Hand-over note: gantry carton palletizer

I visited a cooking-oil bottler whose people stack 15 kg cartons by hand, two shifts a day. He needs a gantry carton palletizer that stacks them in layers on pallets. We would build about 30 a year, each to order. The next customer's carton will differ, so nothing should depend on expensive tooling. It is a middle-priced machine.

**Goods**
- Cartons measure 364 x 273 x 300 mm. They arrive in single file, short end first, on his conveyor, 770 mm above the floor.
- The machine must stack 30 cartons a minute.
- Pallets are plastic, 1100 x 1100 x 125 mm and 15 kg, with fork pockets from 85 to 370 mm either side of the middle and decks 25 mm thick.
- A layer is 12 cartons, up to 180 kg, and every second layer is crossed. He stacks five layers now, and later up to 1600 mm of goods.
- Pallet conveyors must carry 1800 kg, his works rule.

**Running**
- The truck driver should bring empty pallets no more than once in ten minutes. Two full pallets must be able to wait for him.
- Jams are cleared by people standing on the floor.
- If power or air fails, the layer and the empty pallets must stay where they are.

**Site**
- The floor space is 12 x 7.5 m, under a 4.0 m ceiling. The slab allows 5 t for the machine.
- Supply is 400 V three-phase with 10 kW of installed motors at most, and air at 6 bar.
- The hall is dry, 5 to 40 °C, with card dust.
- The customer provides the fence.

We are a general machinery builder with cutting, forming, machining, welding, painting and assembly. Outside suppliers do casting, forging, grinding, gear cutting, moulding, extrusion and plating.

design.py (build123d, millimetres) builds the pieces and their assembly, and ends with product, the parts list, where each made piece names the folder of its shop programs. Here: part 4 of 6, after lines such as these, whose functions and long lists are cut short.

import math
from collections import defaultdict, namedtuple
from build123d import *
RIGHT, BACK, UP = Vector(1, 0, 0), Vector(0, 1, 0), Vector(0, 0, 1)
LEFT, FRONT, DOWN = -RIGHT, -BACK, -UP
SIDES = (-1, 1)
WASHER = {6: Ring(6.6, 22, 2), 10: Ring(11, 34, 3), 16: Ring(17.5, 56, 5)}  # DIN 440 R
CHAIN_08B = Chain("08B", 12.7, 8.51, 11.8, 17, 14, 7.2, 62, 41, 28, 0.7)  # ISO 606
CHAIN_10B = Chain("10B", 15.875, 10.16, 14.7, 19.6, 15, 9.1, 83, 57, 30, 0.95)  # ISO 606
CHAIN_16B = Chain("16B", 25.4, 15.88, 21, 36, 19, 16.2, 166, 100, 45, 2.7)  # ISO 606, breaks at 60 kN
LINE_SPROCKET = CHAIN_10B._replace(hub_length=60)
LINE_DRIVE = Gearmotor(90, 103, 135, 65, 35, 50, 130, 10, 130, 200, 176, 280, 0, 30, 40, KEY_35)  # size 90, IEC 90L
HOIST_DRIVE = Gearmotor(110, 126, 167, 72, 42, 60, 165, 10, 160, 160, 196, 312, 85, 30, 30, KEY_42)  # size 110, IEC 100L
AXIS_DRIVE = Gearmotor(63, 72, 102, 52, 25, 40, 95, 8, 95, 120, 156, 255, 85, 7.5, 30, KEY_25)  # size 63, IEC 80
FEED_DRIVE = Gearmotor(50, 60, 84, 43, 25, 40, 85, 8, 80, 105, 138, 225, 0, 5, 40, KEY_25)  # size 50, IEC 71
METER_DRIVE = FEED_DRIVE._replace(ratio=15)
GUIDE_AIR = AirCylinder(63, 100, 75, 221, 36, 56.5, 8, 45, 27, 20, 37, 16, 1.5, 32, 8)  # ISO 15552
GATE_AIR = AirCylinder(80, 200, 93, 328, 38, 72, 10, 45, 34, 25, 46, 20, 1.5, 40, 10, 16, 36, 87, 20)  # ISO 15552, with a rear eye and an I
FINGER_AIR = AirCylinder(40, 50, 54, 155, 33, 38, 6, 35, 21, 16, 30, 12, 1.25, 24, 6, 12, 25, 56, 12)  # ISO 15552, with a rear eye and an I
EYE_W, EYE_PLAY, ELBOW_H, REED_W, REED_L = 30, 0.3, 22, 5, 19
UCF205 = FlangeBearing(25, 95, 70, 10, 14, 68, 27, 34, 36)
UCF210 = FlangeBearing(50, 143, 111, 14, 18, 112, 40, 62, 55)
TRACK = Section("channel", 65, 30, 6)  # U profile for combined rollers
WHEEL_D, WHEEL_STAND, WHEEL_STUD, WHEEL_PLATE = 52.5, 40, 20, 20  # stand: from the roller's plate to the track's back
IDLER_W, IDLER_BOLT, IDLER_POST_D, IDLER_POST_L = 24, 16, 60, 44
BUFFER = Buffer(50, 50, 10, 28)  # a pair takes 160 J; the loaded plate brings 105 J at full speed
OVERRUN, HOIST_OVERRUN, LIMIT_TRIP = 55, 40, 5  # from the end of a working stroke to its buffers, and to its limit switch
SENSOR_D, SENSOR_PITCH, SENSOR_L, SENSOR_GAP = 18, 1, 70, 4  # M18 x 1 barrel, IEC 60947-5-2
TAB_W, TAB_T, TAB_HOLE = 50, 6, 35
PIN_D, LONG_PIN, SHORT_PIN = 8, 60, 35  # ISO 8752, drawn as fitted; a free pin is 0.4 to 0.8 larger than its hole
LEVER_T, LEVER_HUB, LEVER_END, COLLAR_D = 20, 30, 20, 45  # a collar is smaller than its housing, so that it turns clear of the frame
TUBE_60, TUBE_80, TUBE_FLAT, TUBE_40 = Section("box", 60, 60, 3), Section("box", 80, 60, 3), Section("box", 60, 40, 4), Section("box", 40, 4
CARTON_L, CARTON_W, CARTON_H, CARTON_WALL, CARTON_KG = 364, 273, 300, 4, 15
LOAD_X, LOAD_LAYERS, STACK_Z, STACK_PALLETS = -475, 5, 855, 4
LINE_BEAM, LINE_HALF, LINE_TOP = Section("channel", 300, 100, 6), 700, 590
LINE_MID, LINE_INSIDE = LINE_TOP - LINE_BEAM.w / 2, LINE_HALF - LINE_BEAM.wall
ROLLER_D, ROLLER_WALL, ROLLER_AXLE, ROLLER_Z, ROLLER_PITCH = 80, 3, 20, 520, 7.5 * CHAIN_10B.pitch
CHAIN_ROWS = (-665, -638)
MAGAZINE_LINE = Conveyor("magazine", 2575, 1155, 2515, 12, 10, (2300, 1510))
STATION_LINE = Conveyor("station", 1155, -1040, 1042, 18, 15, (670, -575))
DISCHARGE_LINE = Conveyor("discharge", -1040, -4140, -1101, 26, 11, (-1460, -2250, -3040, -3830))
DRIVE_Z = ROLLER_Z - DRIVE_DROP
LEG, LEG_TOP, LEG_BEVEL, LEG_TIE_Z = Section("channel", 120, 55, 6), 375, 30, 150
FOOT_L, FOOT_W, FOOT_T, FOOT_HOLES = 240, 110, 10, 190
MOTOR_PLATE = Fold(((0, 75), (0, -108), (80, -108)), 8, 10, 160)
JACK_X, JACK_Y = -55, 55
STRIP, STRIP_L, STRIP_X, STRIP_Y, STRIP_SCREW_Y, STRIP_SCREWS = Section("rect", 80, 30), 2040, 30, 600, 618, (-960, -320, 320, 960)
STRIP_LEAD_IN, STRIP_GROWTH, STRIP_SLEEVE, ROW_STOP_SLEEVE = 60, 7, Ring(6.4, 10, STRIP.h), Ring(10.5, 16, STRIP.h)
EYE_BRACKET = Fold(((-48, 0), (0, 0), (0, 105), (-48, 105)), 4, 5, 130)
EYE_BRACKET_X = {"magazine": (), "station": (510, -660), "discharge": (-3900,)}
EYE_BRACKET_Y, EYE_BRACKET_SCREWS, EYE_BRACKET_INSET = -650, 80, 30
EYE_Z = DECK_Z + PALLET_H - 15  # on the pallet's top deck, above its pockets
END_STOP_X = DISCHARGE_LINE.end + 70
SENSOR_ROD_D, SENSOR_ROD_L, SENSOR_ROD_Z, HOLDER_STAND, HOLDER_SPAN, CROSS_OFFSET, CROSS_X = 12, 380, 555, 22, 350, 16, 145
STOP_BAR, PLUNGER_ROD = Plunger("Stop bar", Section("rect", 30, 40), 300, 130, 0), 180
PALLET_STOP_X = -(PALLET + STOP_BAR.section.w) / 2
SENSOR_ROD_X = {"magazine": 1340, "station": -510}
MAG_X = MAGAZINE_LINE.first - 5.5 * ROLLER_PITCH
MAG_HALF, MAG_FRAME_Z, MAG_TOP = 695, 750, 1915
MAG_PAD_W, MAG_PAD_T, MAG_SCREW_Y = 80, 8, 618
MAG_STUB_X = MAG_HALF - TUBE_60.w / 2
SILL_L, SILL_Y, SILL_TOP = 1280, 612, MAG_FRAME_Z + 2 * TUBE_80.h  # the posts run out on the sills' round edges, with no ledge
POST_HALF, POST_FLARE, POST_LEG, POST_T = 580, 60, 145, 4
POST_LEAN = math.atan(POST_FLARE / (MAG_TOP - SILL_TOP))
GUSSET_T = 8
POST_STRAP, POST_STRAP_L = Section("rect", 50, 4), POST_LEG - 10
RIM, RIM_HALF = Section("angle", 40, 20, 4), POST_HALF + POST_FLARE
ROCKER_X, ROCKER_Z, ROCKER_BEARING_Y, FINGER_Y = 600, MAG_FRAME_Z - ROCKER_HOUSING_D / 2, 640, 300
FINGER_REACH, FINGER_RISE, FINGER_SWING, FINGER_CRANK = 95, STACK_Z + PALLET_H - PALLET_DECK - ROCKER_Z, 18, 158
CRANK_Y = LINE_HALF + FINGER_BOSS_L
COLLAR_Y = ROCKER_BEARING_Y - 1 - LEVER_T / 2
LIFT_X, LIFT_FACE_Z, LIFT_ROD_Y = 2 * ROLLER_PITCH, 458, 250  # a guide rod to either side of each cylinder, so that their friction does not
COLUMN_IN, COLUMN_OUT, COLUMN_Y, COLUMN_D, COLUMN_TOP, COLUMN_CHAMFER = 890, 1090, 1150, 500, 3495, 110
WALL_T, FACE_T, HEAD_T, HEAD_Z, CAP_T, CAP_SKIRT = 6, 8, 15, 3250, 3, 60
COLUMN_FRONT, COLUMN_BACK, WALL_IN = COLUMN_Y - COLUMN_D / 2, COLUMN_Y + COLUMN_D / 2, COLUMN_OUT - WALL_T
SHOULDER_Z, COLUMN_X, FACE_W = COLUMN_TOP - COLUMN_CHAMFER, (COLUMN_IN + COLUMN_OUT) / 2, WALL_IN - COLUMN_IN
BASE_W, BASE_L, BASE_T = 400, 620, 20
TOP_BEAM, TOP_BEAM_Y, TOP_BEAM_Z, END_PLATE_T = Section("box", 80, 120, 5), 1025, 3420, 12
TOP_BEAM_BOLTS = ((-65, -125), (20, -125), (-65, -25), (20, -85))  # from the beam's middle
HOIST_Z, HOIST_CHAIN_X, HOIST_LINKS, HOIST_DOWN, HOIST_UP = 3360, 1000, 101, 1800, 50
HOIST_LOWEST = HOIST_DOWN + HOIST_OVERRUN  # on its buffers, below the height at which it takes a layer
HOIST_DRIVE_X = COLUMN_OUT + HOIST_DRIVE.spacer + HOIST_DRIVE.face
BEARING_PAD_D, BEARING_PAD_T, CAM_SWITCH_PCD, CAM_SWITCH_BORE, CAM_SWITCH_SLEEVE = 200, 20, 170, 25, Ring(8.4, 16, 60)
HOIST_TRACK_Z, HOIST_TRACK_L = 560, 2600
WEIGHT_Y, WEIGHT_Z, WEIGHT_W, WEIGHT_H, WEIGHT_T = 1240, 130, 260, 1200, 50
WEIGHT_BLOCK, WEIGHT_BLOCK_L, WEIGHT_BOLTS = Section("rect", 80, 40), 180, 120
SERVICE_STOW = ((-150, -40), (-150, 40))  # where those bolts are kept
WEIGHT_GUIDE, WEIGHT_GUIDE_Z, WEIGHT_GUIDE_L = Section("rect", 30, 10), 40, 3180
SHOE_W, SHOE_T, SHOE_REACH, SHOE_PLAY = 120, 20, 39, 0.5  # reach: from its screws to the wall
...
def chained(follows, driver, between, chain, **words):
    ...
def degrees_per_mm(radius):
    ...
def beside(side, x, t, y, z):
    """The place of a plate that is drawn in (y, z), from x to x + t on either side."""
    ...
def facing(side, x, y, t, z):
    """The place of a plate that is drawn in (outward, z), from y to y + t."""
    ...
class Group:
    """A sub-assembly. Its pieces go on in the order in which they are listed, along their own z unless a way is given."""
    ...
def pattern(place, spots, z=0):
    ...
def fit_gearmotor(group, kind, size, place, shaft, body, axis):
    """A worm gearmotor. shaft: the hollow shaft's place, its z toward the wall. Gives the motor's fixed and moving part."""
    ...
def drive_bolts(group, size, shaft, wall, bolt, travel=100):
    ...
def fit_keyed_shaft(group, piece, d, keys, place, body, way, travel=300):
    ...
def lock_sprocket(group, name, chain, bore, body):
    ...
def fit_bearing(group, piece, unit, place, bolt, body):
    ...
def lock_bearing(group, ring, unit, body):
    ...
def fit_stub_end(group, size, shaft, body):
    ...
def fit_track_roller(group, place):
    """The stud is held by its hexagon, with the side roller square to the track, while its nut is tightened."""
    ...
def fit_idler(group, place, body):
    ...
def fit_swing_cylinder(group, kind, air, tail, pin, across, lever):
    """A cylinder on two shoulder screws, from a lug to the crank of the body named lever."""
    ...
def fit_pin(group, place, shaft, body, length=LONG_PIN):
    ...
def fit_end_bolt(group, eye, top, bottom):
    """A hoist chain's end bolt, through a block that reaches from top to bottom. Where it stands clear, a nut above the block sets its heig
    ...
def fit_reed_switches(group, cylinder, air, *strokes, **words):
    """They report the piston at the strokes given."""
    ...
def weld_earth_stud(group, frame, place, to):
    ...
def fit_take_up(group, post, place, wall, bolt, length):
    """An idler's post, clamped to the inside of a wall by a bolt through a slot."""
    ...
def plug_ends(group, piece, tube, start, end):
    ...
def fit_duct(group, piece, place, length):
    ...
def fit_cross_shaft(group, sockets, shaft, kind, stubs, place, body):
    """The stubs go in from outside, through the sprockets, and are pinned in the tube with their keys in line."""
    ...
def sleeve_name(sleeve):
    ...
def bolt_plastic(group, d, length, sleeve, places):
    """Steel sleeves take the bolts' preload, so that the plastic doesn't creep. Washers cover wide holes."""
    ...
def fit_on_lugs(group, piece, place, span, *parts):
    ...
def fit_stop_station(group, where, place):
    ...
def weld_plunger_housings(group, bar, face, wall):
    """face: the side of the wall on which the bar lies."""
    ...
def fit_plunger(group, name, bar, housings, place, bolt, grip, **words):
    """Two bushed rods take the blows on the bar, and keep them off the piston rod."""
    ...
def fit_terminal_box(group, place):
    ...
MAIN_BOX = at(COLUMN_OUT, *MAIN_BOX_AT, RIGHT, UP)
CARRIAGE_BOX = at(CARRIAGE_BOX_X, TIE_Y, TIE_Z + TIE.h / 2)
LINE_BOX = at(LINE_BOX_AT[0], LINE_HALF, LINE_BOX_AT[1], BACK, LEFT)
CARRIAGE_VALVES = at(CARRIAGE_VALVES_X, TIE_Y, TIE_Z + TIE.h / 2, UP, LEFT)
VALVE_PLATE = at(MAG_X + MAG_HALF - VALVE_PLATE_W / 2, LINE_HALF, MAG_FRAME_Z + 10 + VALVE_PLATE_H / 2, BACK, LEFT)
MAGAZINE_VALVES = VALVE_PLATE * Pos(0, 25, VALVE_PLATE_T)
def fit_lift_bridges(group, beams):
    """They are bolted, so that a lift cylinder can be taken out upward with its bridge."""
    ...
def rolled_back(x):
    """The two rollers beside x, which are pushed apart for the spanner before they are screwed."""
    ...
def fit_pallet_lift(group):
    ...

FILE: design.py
def build_conveyor(line):
    group, name = Group(f"{line.name} section"), f"{line.name} conveyor"
    beams = [group.one(f"{line.name.title()} {word} beam", at(line_middle(line), s * LINE_HALF, LINE_MID, RIGHT * s, UP), BACK * s) for s, word in zip(SIDES, ("front", "rear"))]
    weld_earth_stud(group, line.name, at(line.start - 150 if line is DISCHARGE_LINE else line.end + 100, LINE_HALF, DRIVE_Z, BACK), beams[1])
    for x in line.legs:
        legs = [group.weld("Conveyor leg", at(x, s * LINE_HALF, FOOT_T, UP, RIGHT * s), beam, BACK * s) for s, beam in zip(SIDES, beams)]
        ANCHORED.extend(group.weld("Conveyor foot plate", at(x, s * (LINE_HALF + 25), 0), leg, BACK * s) for s, leg in zip(SIDES, legs))
        if line is not STATION_LINE:
            group.weld("Conveyor tie", at(x, 0, LEG_TIE_Z, BACK), legs, RIGHT)
    if line is MAGAZINE_LINE:
        for s in SIDES:
            group.weld("Pivot boss", at(finger_pin(s).X, LINE_HALF, finger_pin(s).Z - FINGER_SHUT, BACK), beams[1])
            for b, beam in zip(SIDES, beams):
                group.weld("Weld nut M10", at(MAG_X + s * MAG_STUB_X, b * MAG_SCREW_Y, LINE_TOP - LINE_BEAM.wall, DOWN), beam, travel=30)
        fit_lift_bridges(group, beams)
    if line is DISCHARGE_LINE:
        group.weld("Pallet end stop", at(END_STOP_X, 0, LINE_TOP + LEG.h, BACK), beams, UP)
    if line is STATION_LINE:
        bridge = group.weld("Pallet stop bridge", at(PALLET_STOP_X, 0, LIFT_FACE_Z + LEG.wall, BACK), beams, LEFT, 700)
        housings = weld_plunger_housings(group, STOP_BAR, at(PALLET_STOP_X, 0, LIFT_FACE_Z + LEG.wall), bridge)
    places = [at(roller_x(line, k), 0, ROLLER_Z, BACK) for k in range(line.rollers)]
    bodies = [f"{line.name} roller {k + 1}" for k in range(line.rollers)]
    rollers = []
    for place, body in zip(places, bodies):
        rollers.append(group.unit([("Pallet roller", place, body), ("Pallet roller axle", place, None)], LEFT, place.position.X - line.end + 60)[0])
        joint("hinge", body, "frame", place)
    if line is MAGAZINE_LINE:
        fit_pallet_lift(group)
    if line is STATION_LINE:
        stop = fit_plunger(group, "pallet stop", STOP_BAR, housings, at(PALLET_STOP_X, 0, LIFT_FACE_Z), "Thread lock bolt M8x20", LEG.wall, aside=rolled_back(PALLET_STOP_X))
        fit_reed_switches(group, stop, GUIDE_AIR, 0)
    group.put("Axle shim M10", [place * Pos(0, 0, PALLET_AXLE_ENDS[1]) for place in places], DOWN, 45)  # picked to fill the gap that the welded and painted frame leaves
    group.put("Thread lock bolt M10x25", [at(place.position.X, s * LINE_HALF, ROLLER_Z, BACK * s) for s in SIDES for place in places], travel=30)

    if line.name in SENSOR_ROD_X:
        x, y = SENSOR_ROD_X[line.name], -LINE_HALF - HOLDER_STAND
        holders = group.put("Rod holder", [at(x + s * HOLDER_SPAN / 2, -LINE_HALF, SENSOR_ROD_Z, FRONT) for s in SIDES], travel=30)
        clamp = group.one("Cross clamp", at(x + CROSS_X, y, SENSOR_ROD_Z, FRONT), UP)
        group.fix("clamp", "Mounting rod", at(x, y, SENSOR_ROD_Z, RIGHT), [*holders, clamp], travel=400)
        piece, length = ("Stack eye rod", STACK_ROD_L) if line is MAGAZINE_LINE else ("Mounting rod", SENSOR_ROD_L)
        rod = group.fix("clamp", piece, at(x + CROSS_X, y - CROSS_OFFSET, EYE_Z + 15 - length / 2), clamp, travel=400)
        group.fix("clamp", "Clamp on photo eye", at(x + CROSS_X, y - CROSS_OFFSET, EYE_Z), rod)

    x, hand = roller_x(line, line.driven + 0.5), -1 if line is MAGAZINE_LINE else 1
    shaft, gear = at(x, LINE_DRIVE_Y, DRIVE_Z, BACK, UP), Group(f"{name} drive")
    motor = fit_gearmotor(gear, "Conveyor", LINE_DRIVE, at(x, LINE_DRIVE_Y, DRIVE_Z, FRONT * hand, RIGHT * hand), shaft, name, name)
    fit_keyed_shaft(gear, "Conveyor drive shaft", LINE_DRIVE.bore, LINE_KEYS, shaft, name, BACK)
    fit_stub_end(gear, LINE_DRIVE, shaft, name)
    gear.one("Conveyor drive spacer", shaft * Pos(0, 0, LINE_DRIVE.face))
    plate = at(x, -LINE_HALF - MOTOR_PLATE.t, DRIVE_Z, RIGHT)
    gear.one("Tension plate", plate, BACK)
    group.mount(gear, FRONT)
    group.put("Large washer M10", pattern(shaft, drive_square(LINE_DRIVE), -LINE_INSIDE - LINE_DRIVE_Y))
    drive_bolts(group, LINE_DRIVE, shaft, MOTOR_PLATE.t + LINE_BEAM.wall + WASHER[10].t, "Thread lock bolt M10x70")
    length, jack = 160 if line is MAGAZINE_LINE else 60, (x + JACK_X, plate.position.Y + JACK_Y)
    screw = Group(f"{name} tensioner")
    screw.one(f"Jack screw M12x{length}", at(*jack, LINE_TOP - LINE_BEAM.w - length, DOWN))
    screw.one("Lock nut M12", at(*jack, DRIVE_Z + MOTOR_PLATE.path[1][1], DOWN), UP)
    group.mount(screw, DOWN, 50)
    sprocket = group.one("Conveyor sprocket", at(x, CHAIN_ROWS[0], DRIVE_Z, BACK, UP), body=name)
    lock_sprocket(group, sprocket, LINE_SPROCKET, LINE_DRIVE.bore, name)
    drive(name, motor, 230, 480, 280)

    chain = group.lay("Drive chain", at(x, CHAIN_ROWS[0], DRIVE_Z, FRONT))
    for k in (line.driven, line.driven + 1):
        chained(bodies[k], name, [rollers[k], sprocket], chain)
    for k, before in [(k, k + 1) for k in reversed(range(line.driven))] + [(k, k - 1) for k in range(line.driven + 2, line.rollers)]:
        chain = group.lay("Roller chain loop", at(roller_x(line, max(k, before)), CHAIN_ROWS[(min(k, before) - line.driven) % 2], ROLLER_Z, FRONT))
        chained(bodies[k], bodies[before], [rollers[k], rollers[before]], chain)

    if line is STATION_LINE:
        group.put("Pallet guide strip", [at(STRIP_X, s * STRIP_Y, LINE_TOP + STRIP.h / 2, RIGHT * s, BACK * s) for s in SIDES], UP)
        bolt_plastic(group, 6, 40, STRIP_SLEEVE, [at(STRIP_X + x, s * STRIP_SCREW_Y, LINE_TOP + STRIP.h) for s in SIDES for x in STRIP_SCREWS])
        fit_terminal_box(group, LINE_BOX)
    for x in EYE_BRACKET_X[line.name]:
        group.one("Eye bracket", at(x, EYE_BRACKET_Y, LINE_TOP, RIGHT), UP)
        group.put("Thread lock bolt M6x12", [at(x + s * EYE_BRACKET_SCREWS / 2, EYE_BRACKET_Y - EYE_BRACKET_INSET, LINE_TOP + EYE_BRACKET.t) for s in SIDES], travel=30)
        group.one("Photo eye", at(x, EYE_BRACKET_Y - EYE_BRACKET.t, EYE_Z, FRONT))
    for (section, s), (x, z) in LINE_BUTTONS.items():
        if section == line.name:
            fit_stop_station(group, section, at(x, s * LINE_HALF, z, BACK * s, LEFT * s))
    return group


def finger_pin(side):
    reach, rise = polar(FINGER_CRANK, 180 + FINGER_SWING / 2)
    return Vector(MAG_X + side * (ROCKER_X + reach), CRANK_Y + EYE_W / 2, ROCKER_Z + rise)


def fit_magazine(section):
    group, level = Group("magazine"), MAG_FRAME_Z + TUBE_80.h / 2
    longs = group.put("Magazine long tube", [at(MAG_X, s * (LINE_HALF - TUBE_80.w / 2), level, RIGHT) for s in SIDES], UP)
    for s in SIDES:
        group.weld("Magazine side tube", at(MAG_X + s * MAG_STUB_X, 0, level, BACK), longs, UP)
    sills, housings = {}, []
    for s, tube in zip(SIDES, longs):
        sills[s] = group.weld("Magazine sill", at(MAG_X, s * SILL_Y, level + TUBE_80.h, RIGHT), tube, UP)
        for a in SIDES:
            housings.append(group.weld("Rocker housing", at(MAG_X + a * ROCKER_X, s * ROCKER_BEARING_Y, ROCKER_Z, BACK * s), tube, DOWN))
            stub = group.weld("Magazine stub", at(MAG_X + a * MAG_STUB_X, s * (LINE_HALF - TUBE_60.w / 2), LINE_TOP + MAG_PAD_T), tube, DOWN)
            group.weld("Magazine pad", at(MAG_X + a * MAG_STUB_X, s * (LINE_HALF - LINE_BEAM.h / 2), LINE_TOP, UP, RIGHT * s), stub, DOWN)
            for closed, half in ((tube, MAG_HALF), (sills[s], SILL_L / 2)):
                group.weld("Tube end plate", PLACE[closed] * at(0, 0, a * half, UP * a), closed)
    lean = Location((0, 0, 0), (1, -1, 0), math.degrees(math.atan(math.sqrt(2) * math.tan(POST_LEAN))))
    turns, tilt = [Pos(MAG_X, 0, 0) * Rot(0, 0, 90 * k) for k in range(4)], Rot(0, 0, -math.degrees(POST_LEAN))
    posts = [group.weld("Corner post", turn * Pos(-POST_HALF, -POST_HALF, SILL_TOP - 0.5) * lean, sills[s], UP) for turn, s in zip(turns, (-1, -1, 1, 1))]
    for post, (a, s) in zip(posts, ((-1, -1), (1, -1), (1, 1), (-1, 1))):
        x = MAG_X + a * (POST_HALF - POST_T + GUSSET_T / 2) + s * GUSSET_T / 2
        group.weld("Post gusset", at(x, s * (SILL_Y - TUBE_80.w / 2), SILL_TOP, LEFT * s, FRONT * s), [sills[s], post], DOWN)
        for along, out in ((RIGHT, FRONT), (BACK, LEFT)):
            way = (along + DOWN * math.tan(POST_LEAN)).normalized()
            start = along * (POST_LEG + 2 - POST_STRAP_L) + out * POST_STRAP.h / 2 + UP * (POST_STRAP.w / 2 + 1)
            group.weld("Post strap", PLACE[post] * at(*start, way, way.cross(out)), post, axis_of(PLACE[post]))
    for k in (0, 1, 3):
        group.weld("Magazine rim", turns[k] * at(0, RIM_HALF, MAG_TOP, RIGHT, DOWN) * tilt, [posts[k - 2], posts[k - 1]], turns[k].y_axis.direction)
    for s, post in zip(SIDES, posts):
        group.weld("Post rim", at(MAG_X + s * (RIM_HALF - (POST_LEG + POST_FLARE - RIM.h) / 2), -RIM_HALF, MAG_TOP, LEFT, DOWN) * tilt, post, FRONT)
    group.weld("Manifold plate", VALVE_PLATE, longs[1])
    tab = group.weld("Sensor tab", at(MAG_X, SILL_Y, SILL_TOP, BACK, UP), sills[1])
    group.one("Photo eye", PLACE[tab] * Pos(TAB_HOLE, 0, TAB_T))  # it reports an empty magazine
    for housing in housings:
        group.fix("press", "Rocker bush", PLACE[housing], housing)
    group.one("Pallet", at(MAG_X, 0, STACK_Z), UP, 1200, "next pallet")
    for s, body in zip(SIDES, ("left fingers", "right fingers")):
        x = MAG_X + s * ROCKER_X
        hooked = {"at": (x - s * FINGER_REACH, 0, ROCKER_Z), "axis": BACK * s, "angle": 13}
        group.put("Pallet finger", [facing(s, x, b * FINGER_Y - LEVER_T / 2, LEVER_T, ROCKER_Z) for b in SIDES], DOWN, 400, body, turn=hooked)
        group.put("Shaft collar", [at(x, b * COLLAR_Y - LEVER_T / 2, ROCKER_Z, BACK) for b in SIDES], DOWN, body=body)
        shaft = group.one("Rocker shaft", at(x, 0, ROCKER_Z, BACK), travel=1450, body=body)
        group.one("Rocker crank", facing(s, x, CRANK_Y - LEVER_T, LEVER_T, ROCKER_Z), BACK, body=body)
        for b in SIDES:
            fit_pin(group, at(x, b * COLLAR_Y, ROCKER_Z, LEFT * s), shaft, body, COLLAR_D)
            fit_pin(group, at(x, b * FINGER_Y, ROCKER_Z, LEFT * s), shaft, body)
        fit_pin(group, at(x, CRANK_Y - LEVER_T / 2, ROCKER_Z, DOWN), shaft, body)
        joint("hinge", body, "frame", PLACE[shaft], BACK * s, range=[0, FINGER_SWING])
    fit_on_lugs(group, "Magazine manifold", MAGAZINE_VALVES, VALVES_SCREWS)
    section.mount(group, UP)
    section.put("Thread lock bolt M10x20", [at(MAG_X + a * MAG_STUB_X, b * MAG_SCREW_Y, LINE_TOP + MAG_PAD_T) for a in SIDES for b in SIDES], travel=30)
    for s, body in zip(SIDES, ("left fingers", "right fingers")):
        cylinder = fit_swing_cylinder(section, "Rocker", FINGER_AIR, finger_pin(s) - UP * FINGER_SHUT, finger_pin(s), BACK, body)
        fit_reed_switches(section, cylinder[0], FINGER_AIR, 0, FINGER_AIR.stroke, body=f"{body} cylinder")
        drive(body, cylinder, 69, 98, 36)  # closing, on the rod's side


def build_counterweight(side, body):
    group, gap = Group(body, body), HOIST_CHAIN_X - WEIGHT_BLOCK.h / 2
    inner, top = gap - WEIGHT_T, WEIGHT_Z + WEIGHT_H
    lower, upper = (beside(side, gap, WEIGHT_BLOCK.h, WEIGHT_CHAIN_Y, WEIGHT_Z + z) for z in WEIGHT_BLOCK_Z)
    group.one("Counterweight anchor", upper)
    end_bolt = fit_end_bolt(group, at(side * HOIST_CHAIN_X, WEIGHT_CHAIN_Y, WEIGHT_PIN_Z), top, top - WEIGHT_BLOCK.w)
    group.one("Outer counterweight", beside(side, gap + WEIGHT_BLOCK.h, WEIGHT_T, WEIGHT_Y, WEIGHT_Z), RIGHT * side)
    group.one("Counterweight anchor", lower, LEFT * side)
    group.one("Inner counterweight", beside(side, inner, WEIGHT_T, WEIGHT_Y, WEIGHT_Z), LEFT * side)
    group.put("Thread lock bolt M16x120", [at(side * inner, WEIGHT_Y + u, WEIGHT_Z + v, LEFT * side) for u, v in WEIGHT_BOLT_SPOTS], travel=150)
    for z, way in ((WEIGHT_Z, -1), (WEIGHT_Z + WEIGHT_H, 1)):
        shoes = [at(side * HOIST_CHAIN_X, REAR_SHOE_Y, z, UP * way, RIGHT * way), at(side * (WALL_IN - SHOE_REACH), WEIGHT_Y, z, UP * way, FRONT * side * way)]
        group.put("Counterweight shoe", shoes)
        bolt_plastic(group, 8, 35, SHOE_SLEEVE, [shoe * Pos(*hole.at) for shoe in shoes for hole in SHOE_HOLES])
    joint("slide", body, "frame", at(side * HOIST_CHAIN_X, WEIGHT_CHAIN_Y, WEIGHT_Z + WEIGHT_H / 2), range=[-HOIST_UP, HOIST_LOWEST])
    return group, end_bolt


Column = namedtuple("Column", "group end_bolt stops ring")


def build_column(side, word):
    group = Group(f"{word} column")
    wall = group.one(f"{word.title()} column wall", beside(side, WALL_IN, WALL_T, COLUMN_Y, HOIST_Z))
    inward = LEFT * side
    group.weld("Counterweight guide", at(side * (WALL_IN - WEIGHT_GUIDE.h / 2), WEIGHT_Y, WEIGHT_GUIDE_Z, UP, BACK), wall, inward)
    weld_earth_stud(group, f"{word} column", at(side * COLUMN_OUT, CONNECTOR_AT[0], CONNECTOR_AT[1] / 2, -inward), wall)
    if side < 0:
        group.weld("Bearing pad", at(-COLUMN_OUT, COLUMN_Y, HOIST_Z, LEFT, UP), wall)
    front = group.weld("Carrier column face" if side > 0 else "Column face", facing(side, side * COLUMN_IN, COLUMN_FRONT, FACE_T, BASE_T), wall, FRONT)
    back = group.weld("Column face", facing(side, side * COLUMN_IN, COLUMN_BACK - FACE_T, FACE_T, BASE_T), wall, BACK)
    group.weld("Counterweight guide", at(side * HOIST_CHAIN_X, COLUMN_BACK - FACE_T - WEIGHT_GUIDE.h / 2, WEIGHT_GUIDE_Z), back, inward, 200)
    ANCHORED.append(group.weld("Column base plate", at(side * COLUMN_X, COLUMN_Y, 0, UP, -inward), [wall, front, back], DOWN))
    group.weld("Column head plate", beside(side, COLUMN_IN, HEAD_T, COLUMN_Y, HOIST_Z), [front, back], inward)
    buffers = [at(side * HOIST_BUFFER_X, STRIKER_Y, STRIKER_Z + way * (travel + STRIKER.h / 2 + BUFFER.h), DOWN * way) for way, travel in ((-1, HOIST_LOWEST), (1, HOIST_UP))]
    for way, place in zip(SIDES, buffers):
        group.weld("Hoist stop shelf", at(side * WALL_IN, COLUMN_FRONT + FACE_T, place.position.Z + (way + side) * STOP_SHELF_T / 2, DOWN * side, inward), [wall, front], inward, 200)
    for piece, y, face in zip(HOIST_TRACKS, CHEEK_WHEEL_Y, (front, back)):
        group.weld(piece, at(side * (COLUMN_IN + TRACK.h), COLUMN_Y + y, HOIST_TRACK_Z, UP, BACK * side), face, inward)
    if side > 0:
        x = CARRIAGE_HALF + WHEEL_PLATE + SENSOR_GAP + SWITCH_NOSE
        tabs = [at(x - TAB_T, COLUMN_BACK, CARRIAGE_Z + z, RIGHT) for z in (CHEEK_LOW - HOIST_DOWN + 15, CHEEK_HIGH - 15)]
        for tab in tabs:
            group.weld("Sensor tab", tab, back, BACK)
        group.put("Proximity switch", [tab * Pos(TAB_HOLE, 0, TAB_T) for tab in tabs])
    stops = group.put("Rubber buffer", buffers, travel=40)
    group.put("Service bolt M20x50", [at(side * (COLUMN_X + u), COLUMN_Y + v, 50) for u, v in SERVICE_STOW])
    weight, end_bolt = build_counterweight(side, f"{word} counterweight")
    group.mount(weight, UP, COLUMN_TOP)
    ring = fit_bearing(group, "Hoist bearing", UCF210, at(side * COLUMN_IN, COLUMN_Y, HOIST_Z, inward, UP * side), "Thread lock bolt M14x35", "hoist shaft")
    return Column(group, end_bolt, stops, ring)


def fit_stop_bracket(group, side, z, y, way):
    """A buffer that closes a track; way points away from the track."""
    place = at(side * WEB_IN, y, z, UP * side * way, BACK * way)
    stop = Group(f"stop {len(PLACES['Stop bracket']) + 1}", group.body)
    stop.one("Stop bracket", place)
    buffer = stop.one("Rubber buffer", at(side * RUNNER_X, y, z, FRONT * way))
    stop.one(f"Lock nut M{BUFFER.stud}", at(side * RUNNER_X, y + way * STOP_BRACKET.wall, z, BACK * way))
    group.mount(stop, LEFT * side, 120)
    group.put("Thread lock bolt M8x16", [at(side * CARRIAGE_HALF, y + way * STOP_SCREW_BACK, z + s * STOP_SCREWS / 2, RIGHT * side) for s in SIDES])
    return buffer


def fit_attachment_link(group, seat, body):
    link = group.one("Attachment link", seat, FRONT, 60, body)
    group.put("Thread lock screw M5x12", [seat * at(u, v, -LINK_T, DOWN) for u, v in LINK_SPOTS], travel=25, body=body)
    return link


def fit_chain_axis(group, axis, shaft, cross_shaft, chain_x, span, bearing, bearing_bolt, gearbox, wall, seats, slide, turn):
    """A cross shaft with its gearmotor, and two chains that draw the body named slide by its seats. turn: the shaft's sense about the gearbox's z."""
    body, y, z = f"{axis} shaft", shaft.position.Y, shaft.position.Z
    hub = shaft * Pos(0, 0, gearbox.position.X)
    group.one("Axis drive spacer", hub * Pos(0, 0, AXIS_DRIVE.face), LEFT)
    motor = fit_gearmotor(group, "Axis", AXIS_DRIVE, gearbox, hub, body, axis)
    drive_bolts(group, AXIS_DRIVE, hub, wall, "Thread lock bolt M8x50")
    sprockets = group.put("Axis sprocket", [shaft * at(0, 0, s * chain_x, DOWN * s) for s in SIDES], shaft.x_axis.direction, body=body)
    tube = group.one(f"{axis.split()[-1].title()} torque tube", shaft, shaft.x_axis.direction, body=body)
    fit_cross_shaft(group, [tube, tube], cross_shaft, "Axis", AXIS_STUBS, shaft, body)
    lock_bearing(group, fit_bearing(group, "Shaft bearing", UCF205, bearing, bearing_bolt, body), UCF205, body)
    for sprocket in sprockets:
        lock_sprocket(group, sprocket, CHAIN_10B, cross_shaft.d, body)
    for s, word, sprocket, seat in zip(SIDES, ("left", "right"), sprockets, seats):
        idler = fit_idler(group, at(s * chain_x, y - span, z, LEFT * s), f"{axis} {word} idler")
        chain = group.lay(f"{axis.split()[-1].title()} chain", at(s * chain_x, y - span, z, RIGHT))
        link = fit_attachment_link(group, seat, slide)
        if s < 0:
            chained(body, axis, [sprocket, link], chain, ratio=turn * degrees_per_mm(pitch_radius(CHAIN_10B)))
        chained(f"{axis} {word} idler", body, [idler, sprocket], chain)
    drive(axis, motor, 1300, 2600, 740, True)  # 7.5 N m x 7.5 x 0.88 on a pitch radius of 38; a sliding layer asks 710 N, and 990 N at a friction of 0.56


def build_stripper_plate():
    group, middle = Group("stripper plate", "plate"), PLATE_FRONT + PLATE_L / 2
    runners = group.put("Plate runner", [beside(s, RUNNER_IN, WHEEL_PLATE, PLATE_FRONT, RUNNER_Z) for s in SIDES])
    bay = (PLATE_L - TUBE_FLAT.w) / 2
    tubes = [group.weld("Plate cross tube", at(0, middle + s * bay, RIB_Z, RIGHT), runners, DOWN) for s in SIDES]
    ribs = [group.weld("Plate rib", at(x, middle, RIB_Z, BACK), tubes, DOWN) for x in RIB_X]
    group.weld("Stripper plate", at(0, middle, CARRIAGE_Z - PLATE_T), tubes + ribs, travel=200)
    wedges = [group.weld("Nose rib", at(x - NOSE_RIB_T / 2, PLATE_FRONT, RUNNER_Z, RIGHT), tubes[0], FRONT) for x in RIB_X]
    slope = Rot(math.degrees(math.atan(TUBE_FLAT.h / NOSE_REACH)), 0, 0)
    group.weld("Plate nose", at(0, PLATE_FRONT, CARRIAGE_Z - PLATE_T) * slope, wedges)
    for s, runner in zip(SIDES, runners):
        group.weld("Anchor seat", at(s * RUNNER_X, PLATE_LINK_Y, RUNNER_Z - SEAT.h), runner, DOWN)
    for s in SIDES:
        for u in PLATE_WHEELS:
            fit_track_roller(group, at(s * RUNNER_OUT, PLATE_FRONT + u, PLATE_TRACK_Z, RIGHT * s))
    joint("slide", "stripper plate", "carriage", at(0, middle, PLATE_TRACK_Z, FRONT), moves="plate", range=[-OVERRUN, PLATE_STROKE + OVERRUN])
    return group, runners


def guide_place(way):
    """The face of a closed squaring plate: z points away from the cartons, y up."""
    return at(*(way * (GUIDE_FACE + FACING_T) + UP * GUIDE_Z), way, UP.cross(way))


SquaringGuide = namedtuple("SquaringGuide", "name way wall rods spacer rod push_rod screw")
SQUARING = [SquaringGuide("left guide", LEFT, CARRIAGE_HALF, SIDE_RODS, 0, "Long guide rod", "Side push rod", "Thread lock bolt M8x20"),
            SquaringGuide("right guide", RIGHT, CARRIAGE_HALF, SIDE_RODS, 0, "Long guide rod", "Side push rod", "Thread lock bolt M8x20"),
            SquaringGuide("front guide", FRONT, -CARRIAGE_FRONT, FRONT_RODS, AIR_PAD_T, "Short guide rod", "Front push rod", "Thread lock bolt M8x50")]


def guide_wall(guide):
    """The outside of the beam behind a squaring plate: z points to the cartons, y up."""
    return at(*(guide.way * guide.wall + UP * GUIDE_Z), -guide.way, guide.way.cross(UP))


def fit_squaring_guide(group, guide):
    face, wall, body, inward = guide_place(guide.way), guide_wall(guide), guide.name, -guide.way
    place = wall * Pos(0, 0, -guide.spacer) * Rot(0, 0, 90 * guide.way.X)  # the side cylinders' ports face the rear
    if guide.spacer:
        group.one("Cylinder spacer", place, guide.way)
    cylinder = group.unit([("Guide cylinder", place, None), ("Guide piston rod", place * Pos(0, 0, GUIDE_AIR.stroke), body)], guide.way, 200)
    group.put(guide.screw, pattern(wall, square(GUIDE_AIR.square), SIDE_BEAM.wall))
    fit_reed_switches(group, cylinder[0], GUIDE_AIR, 0)
    group.one(guide.push_rod, face * Pos(0, 0, GUIDE_PLATE.t), inward, body=body)
    group.put(guide.rod, [face * Pos(s * guide.rods, 0, GUIDE_PLATE.t) for s in SIDES], travel=350, body=body)
    plate = group.one("Squaring plate", face * at(0, 0, 0, RIGHT), inward, 60, body)
    group.put("Thread lock bolt M10x16", [face * at(u, 0, 0, DOWN) for u in (-guide.rods, 0, guide.rods)], travel=25, body=body)
    group.fix("glue", "Squaring pad", face * Pos(0, 0, -FACING_T), plate, inward, 60, body)
    joint("slide", body, "carriage", face, range=[0, GUIDE_AIR.stroke])
    drive(body, cylinder, 1310, 1870, 200)


def fit_gate(group, housings):
    body, axis = "gate", at(0, GATE_Y, GATE_Z, RIGHT)
    for housing in housings:
        group.fix("press", "Rocker bush", PLACE[housing], housing)
    flap = Group("gate flap", body)
    bar = flap.one("Layer bar", axis * Pos(GATE_DROP, -GATE_REACH, 0))
    for s in SIDES:
        flap.weld("Gate arm", axis * Pos(0, 0, s * GATE_ARM_X - LEVER_T / 2), bar, UP)
    group.mount(flap, UP)
    turned = axis * Rot(0, 0, GATE_CRANK_DOWN)
    cranked = Group("gate shaft", body)
    shaft = cranked.one("Gate shaft", turned)
    cranked.weld("Gate crank", turned * Pos(0, 0, CARRIAGE_HALF), shaft)  # clocked to the pin holes in a jig; a fillet of throat 5 all round on the outside, with the shaft preheated
    group.mount(cranked, RIGHT, 1800)
    group.one("Shaft collar", turned * Pos(0, 0, -CARRIAGE_HALF - LEVER_T), LEFT, body=body)
    for hole in GATE_SHAFT_HOLES:
        fit_pin(group, turned * at(0, 0, hole.at[2], -hole.along), shaft, body, COLLAR_D if hole is GATE_SHAFT_HOLES[0] else LONG_PIN)
    joint("hinge", body, "carriage", axis, LEFT, range=[0, GATE_SWING])
    cylinder = fit_swing_cylinder(group, "Gate", GATE_AIR, GATE_TAIL, GATE_PIN, RIGHT, body)
    fit_reed_switches(group, cylinder[0], GATE_AIR, 0, GATE_AIR.stroke, body="gate cylinder")
    drive(body, cylinder, 120, 170, 120)  # where it is weakest, raised

def build_carriage():
    group = Group("carriage", "carriage")
    front = group.one("Carriage front beam", at(0, CARRIAGE_FRONT, CARRIAGE_MID, LEFT, UP))
    beams, cheeks, strikers, gate_housings, switches = [], [], [], [], []
    for s, word, hanger_piece in zip(SIDES, ("left", "right"), ("Drive hanger", "Bearing hanger")):
        out = RIGHT * s
        beam = group.weld(f"Carriage {word} beam", at(s * CARRIAGE_HALF, CARRIAGE_Y, CARRIAGE_MID, FRONT * s, UP), front, out)
        group.weld("Plate track", at(s * WEB_IN, PLATE_FRONT + (PLATE_L - PLATE_STROKE) / 2, PLATE_TRACK_Z, FRONT * s, UP), beam, -out)
        cheek = group.weld("Carriage cheek", beside(s, CARRIAGE_HALF, WHEEL_PLATE, COLUMN_Y, CARRIAGE_Z), beam, out)
        arm = group.weld("Hoist anchor arm", at(s * (CARRIAGE_HALF + WHEEL_PLATE), ANCHOR_Y, ANCHOR_Z, out), cheek)
        tab = at(s * (HOIST_CHAIN_X - CHAIN_16B.width / 2 - SENSOR_GAP - SWITCH_NOSE + TAB_T), ANCHOR_Y, ANCHOR_Z + ANCHOR_ARM.h / 2, -out, UP)
        group.weld("Chain switch tab", tab, arm, UP)
        switches.append(tab * Pos(CHAIN_SWITCH_RISE, 0, TAB_T))
        strikers.append(group.weld("Hoist striker", at(s * (CARRIAGE_HALF + WHEEL_PLATE), STRIKER_Y, STRIKER_Z, out), cheek))
        group.weld(hanger_piece, beside(s, CARRIAGE_HALF, HANGER_T, PLATE_SHAFT_Y, PLATE_SHAFT_Z), beam, out)
        lug = group.weld("Gate lug", beside(s, CARRIAGE_HALF - 30, HANGER_T, GATE_Y, GATE_Z), beam, UP)
        gate_housings.append(group.weld("Rocker housing", at(s * (CARRIAGE_HALF - 1.5), GATE_Y, GATE_Z, -out), lug))
        beams.append(beam)
        cheeks.append(cheek)
    tie = group.weld("Carriage tie", at(0, TIE_Y, TIE_Z, RIGHT), cheeks, UP)
    weld_earth_stud(group, "carriage", at(CARRIAGE_BOX_X + gland_x(1), TIE_Y - TIE.w / 2, TIE_Z - 20, FRONT), tie)
    group.weld("Gate cylinder lug", at(CARRIAGE_HALF, GATE_TAIL.Y, GATE_TAIL.Z, RIGHT), beams[1])
    housings = [group.weld("Rod housing", guide_wall(guide) * Pos(s * guide.rods, 0, 0), beam) for guide, beam in zip(SQUARING, [*beams, front]) for s in SIDES]
    for housing in housings:
        group.fix("press", "Rod bush", PLACE[housing], housing)
    for s in SIDES:
        for u, v in CHEEK_WHEELS:
            fit_track_roller(group, at(s * (CARRIAGE_HALF + WHEEL_PLATE), COLUMN_Y + u, CARRIAGE_Z + v, RIGHT * s, UP))
    out_stops = [fit_stop_bracket(group, s, PLATE_TRACK_Z, *PLATE_STOPS[0]) for s in SIDES]

    plate, runners = build_stripper_plate()
    group.mount(plate, BACK, 1600)
    home_stops = [fit_stop_bracket(group, s, PLATE_TRACK_Z, *PLATE_STOPS[1]) for s in SIDES]
    seats = [at(s * RUNNER_X, PLATE_LINK_Y, RUNNER_Z - SEAT.h) for s in SIDES]
    apron = Group("apron", "carriage")
    tube = apron.one("Apron beam", at(0, APRON_BEAM_Y, RIB_Z, RIGHT))
    for s in SIDES:
        apron.weld("Apron end plate", at(s * (CARRIAGE_HALF - APRON_END_T), APRON_BEAM_Y, RIB_Z, RIGHT * s), tube)
    packing = apron.weld("Apron packing", at(0, APRON_BEAM_Y, APRON_Z - APRON_PACKING.h / 2, RIGHT), tube, UP)
    apron.weld("Apron", at(0, CARRIAGE_BACK + APRON_GAP - APRON_L / 2, APRON_Z), packing)
    group.mount(apron, BACK, 400)
    group.put("Thread lock bolt M10x20", [at(s * (CARRIAGE_HALF + HANGER_T), PLATE_SHAFT_Y + u, RIB_Z, RIGHT * s) for s in SIDES for u, _ in APRON_BOLTS])
    STOPS.extend({"joint": "stripper plate", "at": value, "between": [runners[0], stops[0]]} for value, stops in ((-OVERRUN, home_stops), (PLATE_STROKE + OVERRUN, out_stops)))
    for s in SIDES:
        fit_take_up(group, "Idler post", at(s * CARRIAGE_HALF, PLATE_SHAFT_Y - PLATE_SPAN, PLATE_SHAFT_Z, LEFT * s), WHEEL_PLATE, IDLER_BOLT, 45)
    fit_chain_axis(group, "stripper plate", at(0, PLATE_SHAFT_Y, PLATE_SHAFT_Z, RIGHT, DOWN), PLATE_SHAFT, RUNNER_X, PLATE_SPAN,
                   at(CARRIAGE_HALF + HANGER_T, PLATE_SHAFT_Y, PLATE_SHAFT_Z, RIGHT), "Thread lock bolt M10x25",
                   at(PLATE_DRIVE_X, PLATE_SHAFT_Y, PLATE_SHAFT_Z, LEFT, FRONT), HANGER_T, seats, "plate", -1)
    for guide in SQUARING:
        fit_squaring_guide(group, guide)
    fit_gate(group, gate_housings)

    # The nuts of the end bolts level the carriage by 14 either way, more than half a pitch
    end_bolts = [fit_end_bolt(group, at(s * HOIST_CHAIN_X, ANCHOR_Y, CARRIAGE_PIN_Z), ANCHOR_Z + ANCHOR_ARM.h / 2, ANCHOR_Z - ANCHOR_ARM.h / 2) for s in SIDES]
    group.put("Proximity switch", [at(CARRIAGE_HALF, y, PLATE_SWITCH_Z, RIGHT) for y in PLATE_SWITCH_Y])
    group.put("Proximity switch", switches)  # a slack or broken chain folds away from its switch
    holder = group.one("Rod holder", at(STACK_EYE_X, CARRIAGE_FRONT, GUIDE_Z, FRONT, UP))
    rod = group.fix("clamp", "Stack eye rod", at(STACK_EYE_X, CARRIAGE_FRONT - HOLDER_STAND, STACK_EYE_Z - 12 + STACK_ROD_L / 2), holder, travel=300)
    group.fix("clamp", "Clamp on photo eye", at(STACK_EYE_X, CARRIAGE_FRONT - HOLDER_STAND, STACK_EYE_Z), rod, DOWN)
    duct = at(0, CARRIAGE_FRONT + SIDE_BEAM.h / 2, CARRIAGE_TOP + FRONT_DUCT.w / 2, RIGHT, UP)
    tube = group.one("Carriage duct", duct, UP)
    plug_ends(group, "Carriage duct grommet", tube, -FRONT_DUCT_L / 2, FRONT_DUCT_L / 2)
    for x in FRONT_DUCT_OUTLETS:
        group.fix("snap", "Hose grommet", duct * at(0, FRONT_DUCT.h / 2, x, BACK), tube)
    group.put("Button screw M6x10", [duct * at(FRONT_DUCT.wall - FRONT_DUCT.w / 2, 0, s * DUCT_SCREWS / 2, RIGHT) for s in SIDES])
    shelf = group.one("Carrier shelf", at(CARRIAGE_HALF, SHELF_Y, SHELF_Z, FRONT), RIGHT)
    for k in (-1, 0, 1):
        group.fix("snap", "Grommet", at(CARRIER_X + k * CARRIER_LANE, CARRIER_END_Y, SHELF_Z), shelf)
    group.put("Thread lock bolt M6x12", [at(CARRIAGE_HALF + CARRIER_SHELF.t, SHELF_Y + s * SHELF_SCREWS / 2, SHELF_Z - SHELF_SCREW_DROP, RIGHT) for s in SIDES])
    fit_terminal_box(group, CARRIAGE_BOX)
    fit_on_lugs(group, "Carriage manifold", CARRIAGE_VALVES, VALVES_SCREWS)
    return group, strikers, end_bolts


def fit_portal(machine):
    joint("slide", "hoist", "frame", at(0, COLUMN_Y, CARRIAGE_MID), moves="carriage", range=[-HOIST_LOWEST, HOIST_UP])
    carriage, strikers, end_bolts = build_carriage()
    machine.mount(carriage, UP)
    columns = [build_column(s, word) for s, word in zip(SIDES, ("left", "right"))]
    for s, column in zip(SIDES, columns):
        machine.mount(column.group, RIGHT * s, 500)
    STOPS.extend({"joint": "hoist", "at": value, "between": [strikers[0], stop]} for value, stop in zip((-HOIST_LOWEST, HOIST_UP), columns[0].stops))
    top = Group("top beam")
    beam = top.one("Top beam", at(0, TOP_BEAM_Y, TOP_BEAM_Z, RIGHT))
    for s in SIDES:
        top.weld("Top beam flange", beside(s, COLUMN_IN - END_PLATE_T, END_PLATE_T, TOP_BEAM_Y, TOP_BEAM_Z), beam, RIGHT * s)
    machine.mount(top, UP)
    machine.put("Thread lock bolt M12x25", [at(s * (COLUMN_IN - END_PLATE_T), TOP_BEAM_Y + u, TOP_BEAM_Z + v, LEFT * s) for s in SIDES for u, v in TOP_BEAM_BOLTS])

    body, shaft = "hoist shaft", at(0, COLUMN_Y, HOIST_Z, RIGHT, UP)
    sprockets = machine.put("Hoist sprocket", [shaft * at(0, 0, s * HOIST_CHAIN_X, DOWN * s) for s in SIDES], UP, 300, body)
    welded = Group("hoist torque tube", body)
    tube = welded.one("Hoist torque tube", shaft)
    sockets = [welded.weld("Hoist tube socket", shaft * at(0, 0, s * HOIST_SHAFT.seat, DOWN * s), tube, RIGHT * s) for s in SIDES]
    machine.mount(welded, UP, 120)
    fit_cross_shaft(machine, sockets, HOIST_SHAFT, "Hoist", HOIST_STUBS, shaft, body)
    for sprocket, column in zip(sprockets, columns):
        lock_sprocket(machine, sprocket, CHAIN_16B, HOIST_SHAFT.d, body)
        lock_bearing(machine, column.ring, UCF210, body)
    # Each stub runs in two bearings, one on either side of its sprocket: on the right the gearbox is the outer one
    hub = shaft * at(0, 0, HOIST_DRIVE_X, DOWN)
    machine.one("Hoist drive spacer", hub * Pos(0, 0, HOIST_DRIVE.face), RIGHT, 200)
    motor = fit_gearmotor(machine, "Hoist", HOIST_DRIVE, at(HOIST_DRIVE_X, COLUMN_Y, HOIST_Z, LEFT), hub, body, "hoist")
    drive_bolts(machine, HOIST_DRIVE, hub, WALL_T, "Thread lock bolt M10x50", 55)
    pad = at(-COLUMN_OUT - BEARING_PAD_T, COLUMN_Y, HOIST_Z, LEFT, UP)
    lock_bearing(machine, fit_bearing(machine, "Hoist bearing", UCF210, pad, "Thread lock bolt M14x35", body), UCF210, body)
    machine.put(sleeve_name(CAM_SWITCH_SLEEVE), pattern(pad, CAM_SWITCH_SCREWS))
    switch = pad * Pos(0, 0, CAM_SWITCH_SLEEVE.t)
    machine.unit([("Cam switch", switch, None), ("Cam switch hub", switch, body)], LEFT)
    machine.put("Thread lock bolt M8x80", pattern(switch, CAM_SWITCH_SCREWS, CAM_SWITCH_FLANGE))
    COUPLES.append({"follows": body, "drive": "hoist", "ratio": degrees_per_mm(pitch_radius(CHAIN_16B)), "cable": True})
    for word, column, end_bolt in zip(("left", "right"), columns, end_bolts):
        for bolt, carrier in ((end_bolt, "carriage"), (column.end_bolt, f"{word} counterweight")):
            join("linked", machine.lay("Hoist chain end", PLACE[bolt], carrier), bolt)
        COUPLES.append({"follows": f"{word} counterweight", "drive": "hoist", "ratio": -1, "cable": True})
    drive("hoist", motor, 4500, 9900, 385, True)  # 14.7 N m x 30 x 0.8 on a pitch radius of 77; the counterweights carry 5 kN more
    caps = [at(s * COLUMN_X, COLUMN_Y, SHOULDER_Z, RIGHT) for s in SIDES]
    machine.put("Column cap", caps, UP, 200)
    machine.put("Button screw M6x10", [cap * at(*hole.at, -hole.along) for cap in caps for hole in HEAD_CAP_HOLES])

    machine.one("Cable carrier", at(CARRIER_X, COLUMN_FRONT - CARRIER_H / 2, CARRIER_FOOT), RIGHT, 200)
    machine.put("Button screw M6x10", [at(CARRIER_X + s * CARRIER_SCREWS / 2, COLUMN_FRONT - 3, CARRIER_FOOT - 20, FRONT) for s in SIDES])
    machine.unit([(piece, at(CARRIER_X, CARRIER_END_Y, z), "carriage") for piece, z in (("Cable carrier bow", CARRIER_BOW_Z), ("Cable carrier end", SHELF_Z))], UP)
    machine.put("Thread lock bolt M6x16", [at(CARRIER_X + s * CARRIER_SCREWS / 2, CARRIER_END_Y, SHELF_Z - CARRIER_SHELF.t, DOWN) for s in SIDES], travel=30, body="carriage")
    fit_duct(machine, "Column duct", at(COLUMN_OUT + DUCT.w / 2, DUCT_Y, DUCT_Z + DUCT_L / 2), DUCT_L)
    fit_terminal_box(machine, MAIN_BOX)
    fit_on_lugs(machine, "Machine connector", at(COLUMN_OUT, *CONNECTOR_AT, RIGHT), SMALL_SCREWS)
    fit_on_lugs(machine, "Air service unit", at(COLUMN_OUT, *AIR_UNIT_AT, RIGHT), SMALL_SCREWS)
    fit_stop_station(machine, "column", at(COLUMN_OUT, *STOP_BUTTON_AT, RIGHT))


def build_trolley():
    group = Group("pusher trolley", "trolley")
    cheeks = group.put("Trolley cheek", [beside(s, RUNNER_IN, WHEEL_PLATE, TROLLEY_Y, PUSHER_TRACK_Z) for s in SIDES])
    tube = group.weld("Trolley tube", at(0, TROLLEY_Y, TROLLEY_TUBE_Z, RIGHT), cheeks, DOWN)
    arms = [group.weld("Pusher arm", beside(s, PUSHER_ARM_X, PUSHER_ARM_T, PUSHER_FACE + BLADE.t, BLADE_Z), tube, FRONT) for s in SIDES]
    group.weld("Layer bar", at(0, PUSHER_FACE, BLADE_Z, LEFT, UP), arms, FRONT)
    for s, cheek in zip(SIDES, cheeks):
        group.weld("Anchor seat", at(s * PUSHER_CHAIN_X, TROLLEY_Y, PUSHER_TRACK_Z + TROLLEY_ABOVE), cheek)
    for s in SIDES:
        for b in SIDES:
            fit_track_roller(group, at(s * RUNNER_OUT, TROLLEY_Y + b * TROLLEY_WHEELS / 2, PUSHER_TRACK_Z, RIGHT * s))
    joint("slide", "pusher", "frame", at(0, TROLLEY_Y, PUSHER_TRACK_Z, FRONT), moves="trolley", range=[-OVERRUN, PUSHER_STROKE + OVERRUN])
    return group, cheeks


def build_table():
    group, beams, posts = Group("table"), [], []
    for s, word in zip(SIDES, ("left", "right")):
        beam = group.one(f"Pusher {word} beam", at(s * CARRIAGE_HALF, PUSHER_Y, PUSHER_MID, FRONT * s, UP), UP)
        group.weld("Pusher track", at(s * WEB_IN, TROLLEY_Y - PUSHER_STROKE / 2, PUSHER_TRACK_Z, FRONT * s, UP), beam, LEFT * s)
        row = [group.weld("Table post", at(s * TABLE_POST_X, y, FOOT_T), beam, RIGHT * s) for y in TABLE_POST_Y]
        ANCHORED.extend(group.weld("Post foot plate", at(s * TABLE_POST_X, y, 0), post, RIGHT * s) for y, post in zip(TABLE_POST_Y, row))
        for k in range(2 if s < 0 else 1):  # the infeed comes in through the open bay
            group.weld("Table side tube", at(s * TABLE_POST_X, TABLE_POST_Y[k] + TUBE_60.w / 2, TABLE_TIE_Z, BACK), row[k:k + 2], RIGHT * s)
        beams.append(beam)
        posts.append(row)
    level = TABLE_Z - TABLE_T - TUBE_60.h / 2
    crosses = [group.weld("Table cross tube", at(0, y, level - (TUBE_60.h + TUBE_80.w) / 2, RIGHT, UP), pair, FRONT) for y, pair in zip(TABLE_POST_Y, zip(*posts))]
    bearers = [group.weld("Table bearer", at(x, TABLE_FRONT + 10, level, BACK), crosses[:2], UP) for x in BEARER_X]
    top = group.weld("Table top", at(0, (TABLE_FRONT + TABLE_BACK) / 2, TABLE_Z - TABLE_T), bearers)
    end_tube = group.weld("Pusher end tube", at(0, PUSHER_BACK + TUBE_60.w / 2, PUSHER_Z + PUSHER_BEAM.w - 40, RIGHT), beams, BACK)
    weld_earth_stud(group, "table", at(TABLE_POST_X, TABLE_POST_Y[2] - TUBE_60.w / 2, FEED_TOP - FEED_BEAM.w, FRONT), posts[1][2])
    for place in pattern(at(WEB_IN, PUSHER_SHAFT_Y, PUSHER_SHAFT_Z, LEFT), square(UCF205.square)):
        group.weld("Weld nut M10", place, beams[1])
    strips = {s: [at(s * TABLE_RAIL_X, TABLE_RAIL_Y, TABLE_Z + z, FRONT * s, RIGHT * s) for z in TABLE_RAIL_Z] for s in SIDES}
    for s in SIDES:
        x = s * (TABLE_RAIL_X + TABLE_RAIL.w / 2 + BACKING.w + UPRIGHT.w / 2)
        uprights = [group.weld("Table upright", at(x, TABLE_RAIL_Y + b * UPRIGHT_SPAN / 2, TABLE_Z), top) for b in SIDES]
        for strip in strips[s]:
            group.weld("Strip backing bar", strip * Pos((TABLE_RAIL.w + BACKING.w) / 2, 0, 0), uprights, LEFT * s)
    tabs = [at(CARRIAGE_HALF - TAB_T, y + way * LIMIT_TRIP, PUSHER_Z, RIGHT, DOWN) for y, way in PUSHER_ENDS]
    for tab in tabs:
        group.weld("Sensor tab", tab, beams[1])
    group.put("Proximity switch", [tab * Pos(TAB_HOLE, 0, TAB_T) for tab in tabs])
    for s in SIDES:
        group.put("Table guide strip", strips[s], LEFT * s)
        bolt_plastic(group, 6, 20, RAIL_SLEEVE, [strip * at(TABLE_RAIL.w / 2 - RAIL_SLEEVE.t, 0, z, LEFT) for strip in strips[s] for z in BACKING_SCREWS])
    plug_ends(group, "Tube plug 60", end_tube, -CARRIAGE_HALF, CARRIAGE_HALF)
    for bearer in bearers:
        plug_ends(group, "Tube plug 60", bearer, 0, BEARER_L)
    trolley, cheeks = build_trolley()
    home = [fit_stop_bracket(group, s, PUSHER_TRACK_Z, *PUSHER_STOPS[1]) for s in SIDES]
    group.mount(trolley, FRONT, 2600)
    end = [fit_stop_bracket(group, s, PUSHER_TRACK_Z, *PUSHER_STOPS[0]) for s in SIDES]
    STOPS.extend({"joint": "pusher", "at": value, "between": [cheeks[0], stops[0]]} for value, stops in ((-OVERRUN, home), (PUSHER_STROKE + OVERRUN, end)))
    seats = [at(s * PUSHER_CHAIN_X, TROLLEY_Y, PUSHER_TRACK_Z + TROLLEY_ABOVE + SEAT.h, DOWN) for s in SIDES]
    for s in SIDES:
        fit_take_up(group, "Idler post", at(s * WEB_IN, PUSHER_SHAFT_Y - PUSHER_SPAN, PUSHER_SHAFT_Z, LEFT * s), PUSHER_BEAM.wall, IDLER_BOLT, 30)
    fit_chain_axis(group, "pusher", at(0, PUSHER_SHAFT_Y, PUSHER_SHAFT_Z, RIGHT, UP), PUSHER_SHAFT, PUSHER_CHAIN_X, PUSHER_SPAN,
                   at(CARRIAGE_HALF, PUSHER_SHAFT_Y, PUSHER_SHAFT_Z, RIGHT), "Thread lock bolt M10x30",
                   at(PUSHER_DRIVE_X, PUSHER_SHAFT_Y, PUSHER_SHAFT_Z, LEFT, UP), PUSHER_BEAM.wall, seats, "trolley", 1)
    fit_stop_station(group, "table", at(-CARRIAGE_HALF, *TABLE_BUTTON_AT, LEFT, FRONT))
    duct = fit_duct(group, "Pusher duct", at(CARRIAGE_HALF + DUCT.w / 2, PUSHER_DUCT_Y, PUSHER_DUCT_Z, BACK), PUSHER_DUCT_L)
    for z in PUSHER_DUCT_INLETS:
        group.fix("snap", "Hose grommet", PLACE[duct] * at(0, DUCT.h / 2, z, BACK), duct, travel=30)
    return group


def fit_infeed_drive(group, kind, size, name, axle, toward):
    """Gives the place of its shaft, and the motor's fixed and moving part."""
    x, z = axle
    shaft = at(x, FEED_DRIVE_Y, z, FRONT, UP)
    group.one("Infeed drive spacer", shaft * Pos(0, 0, size.face), BACK)
    motor = fit_gearmotor(group, kind, size, at(x, FEED_DRIVE_Y, z, BACK, toward), shaft, name, name)
    drive_bolts(group, size, shaft, FEED_BEAM.wall, "Thread lock bolt M8x60")
    return shaft, motor


def fit_feed_roller(group, piece, axle, body, way):
    place = at(axle[0], FEED_Y, axle[1], BACK)
    roller = group.unit([(piece, place, body), (f"{piece} axle", place, None)], way, 210)[0]
    group.one("Axle shim M8", place * Pos(0, 0, -FEED_HALF), way, 60)
    joint("hinge", body, "frame", place)
    return roller


def fit_row_rollers(group):
    name, bodies = "row rollers", [f"infeed roller {k + 1}" for k in range(FEED_ROLLERS)]
    shaft, motor = fit_infeed_drive(group, "Infeed", FEED_DRIVE, name, ROW_DRIVE, LEFT)
    fit_keyed_shaft(group, "Infeed drive shaft", FEED_DRIVE.bore, FEED_KEYS, shaft, name, FRONT, 200)
    fit_stub_end(group, FEED_DRIVE, shaft, name)
    sprocket = group.one("Infeed sprocket", at(ROW_DRIVE[0], FEED_Y + FEED_ROWS[0], ROW_DRIVE[1], FRONT, UP), body=name)
    lock_sprocket(group, sprocket, CHAIN_08B, FEED_DRIVE.bore, name)
    rollers = [fit_feed_roller(group, "Carton roller", axle, body, UP) for axle, body in zip(FEED_AXLES, bodies)]
    group.put("Thread lock bolt M8x16", [at(x, FEED_Y + s * (FEED_HALF + FEED_BEAM.wall), z, BACK * s) for s in SIDES for x, z in FEED_AXLES], travel=50)
    chained(bodies[0], name, [rollers[0], sprocket], group.lay("Infeed chain loop", PLACE[sprocket]))
    for k in range(1, FEED_ROLLERS):
        chain = group.lay("Infeed chain loop", at(FEED_AXLES[k - 1][0], FEED_Y + FEED_ROWS[k % 2], FEED_Z, FRONT))
        chained(bodies[k], bodies[k - 1], [rollers[k], rollers[k - 1]], chain)
    drive(name, motor, 16.5, 33, 1640)  # 3.8 N m x 5 x 0.87; eight cartons held on the rollers ask 12 N m with the chains' losses
    y, top = FEED_Y + RAIL_POST_Y, FEED_TOP + GUARD_SLEEVE.t
    group.put(sleeve_name(GUARD_SLEEVE), [at(x, y, FEED_TOP) for x in GUARD_SCREWS])
    group.one("Chain guard", at(0, y, top), travel=90)
    group.put("Thread lock bolt M6x25", [at(x, y, top + BED_T) for x in GUARD_SCREWS], travel=40)


def fit_metering_belt(group, jacks):
    name, (x, z) = "metering belt", DRUM_AXLE
    shaft, motor = fit_infeed_drive(group, "Metering", METER_DRIVE, name, DRUM_AXLE, RIGHT)
    drum = group.one("Belt drum", at(x, CARTON_Y, z, FRONT, UP), DOWN, 210, name)
    fit_keyed_shaft(group, "Drum shaft", METER_DRIVE.bore, DRUM_KEYS, shaft, name, FRONT, 800)
    ring = fit_bearing(group, "Shaft bearing", UCF205, at(x, DRUM_BEARING_Y, z, FRONT, LEFT), "Thread lock bolt M10x30", name)
    lock_bearing(group, ring, UCF205, name)
    group.one("Set screw M8x10", PLACE[drum] * at(*DRUM_THREAD.at, BACK), travel=30, body=name)
    tail = fit_feed_roller(group, "Tail roller", TAIL_AXLE, "tail roller", RIGHT)
    for s in SIDES:  # jack screws tension and track the belt; then the axle's screws are tightened
        slot = at(TAIL_AXLE[0], FEED_Y + s * (FEED_HALF + TAIL_T), TAIL_AXLE[1], BACK * s)
        group.one(sleeve_name(TAIL_SLEEVE), slot)
        group.one("Thread lock bolt M8x40", slot * Pos(0, 0, TAIL_SLEEVE.t))
        screw = Group(f"belt jack {len(PLACES['Jack screw M8x80']) + 1}")
        screw.one("Jack screw M8x80", jacks[s] * at(0, 0, -TAIL_SLEEVE.d / 2 - 80, DOWN))
        screw.one("Lock nut M8", jacks[s] * at(0, 0, JACK_BLOCK_X, DOWN), RIGHT)
        group.mount(screw, path=[LEFT * 56, BACK * s * 60])
    chained("tail roller", name, [tail, drum], group.lay("Metering belt", at(x, CARTON_Y, z, FRONT)))
    drive(name, motor, 45, 90, 550)  # 3.8 N m x 15 x 0.8, 0.64 m/s; eight cartons ask 24 N m at a friction of 0.3 on the bed


def fit_infeed_rail(group, side, word, posts):
    """Its stems slide in cross clamps, to suit the carton's width and to set how much of it the turner catches."""
    y, z = CARTON_Y + side * (CARTON_W / 2 + FEED_RAIL_PLAY + FEED_RAIL_D / 2), FEED_TOP + FEED_RAIL_RISE
    rail = Group(f"infeed {word} rail")
    rod = rail.one(f"Infeed {word} rod", at(FEED_RAIL_FROM[side], y, z, RIGHT))
    for post in posts:
        foot = PLACE[post].position
        clamp = group.fix("clamp", "Cross clamp", at(foot.X, foot.Y, z, RIGHT, UP), post, UP)
        stem = rail.weld(f"{word.title()} rail stem", at(foot.X + CROSS_OFFSET, y + side * FEED_RAIL_D / 2, z, BACK * side), rod)
        join("clamp", clamp, stem)
    group.mount(rail, path=[FRONT * side * 70, UP * 300])
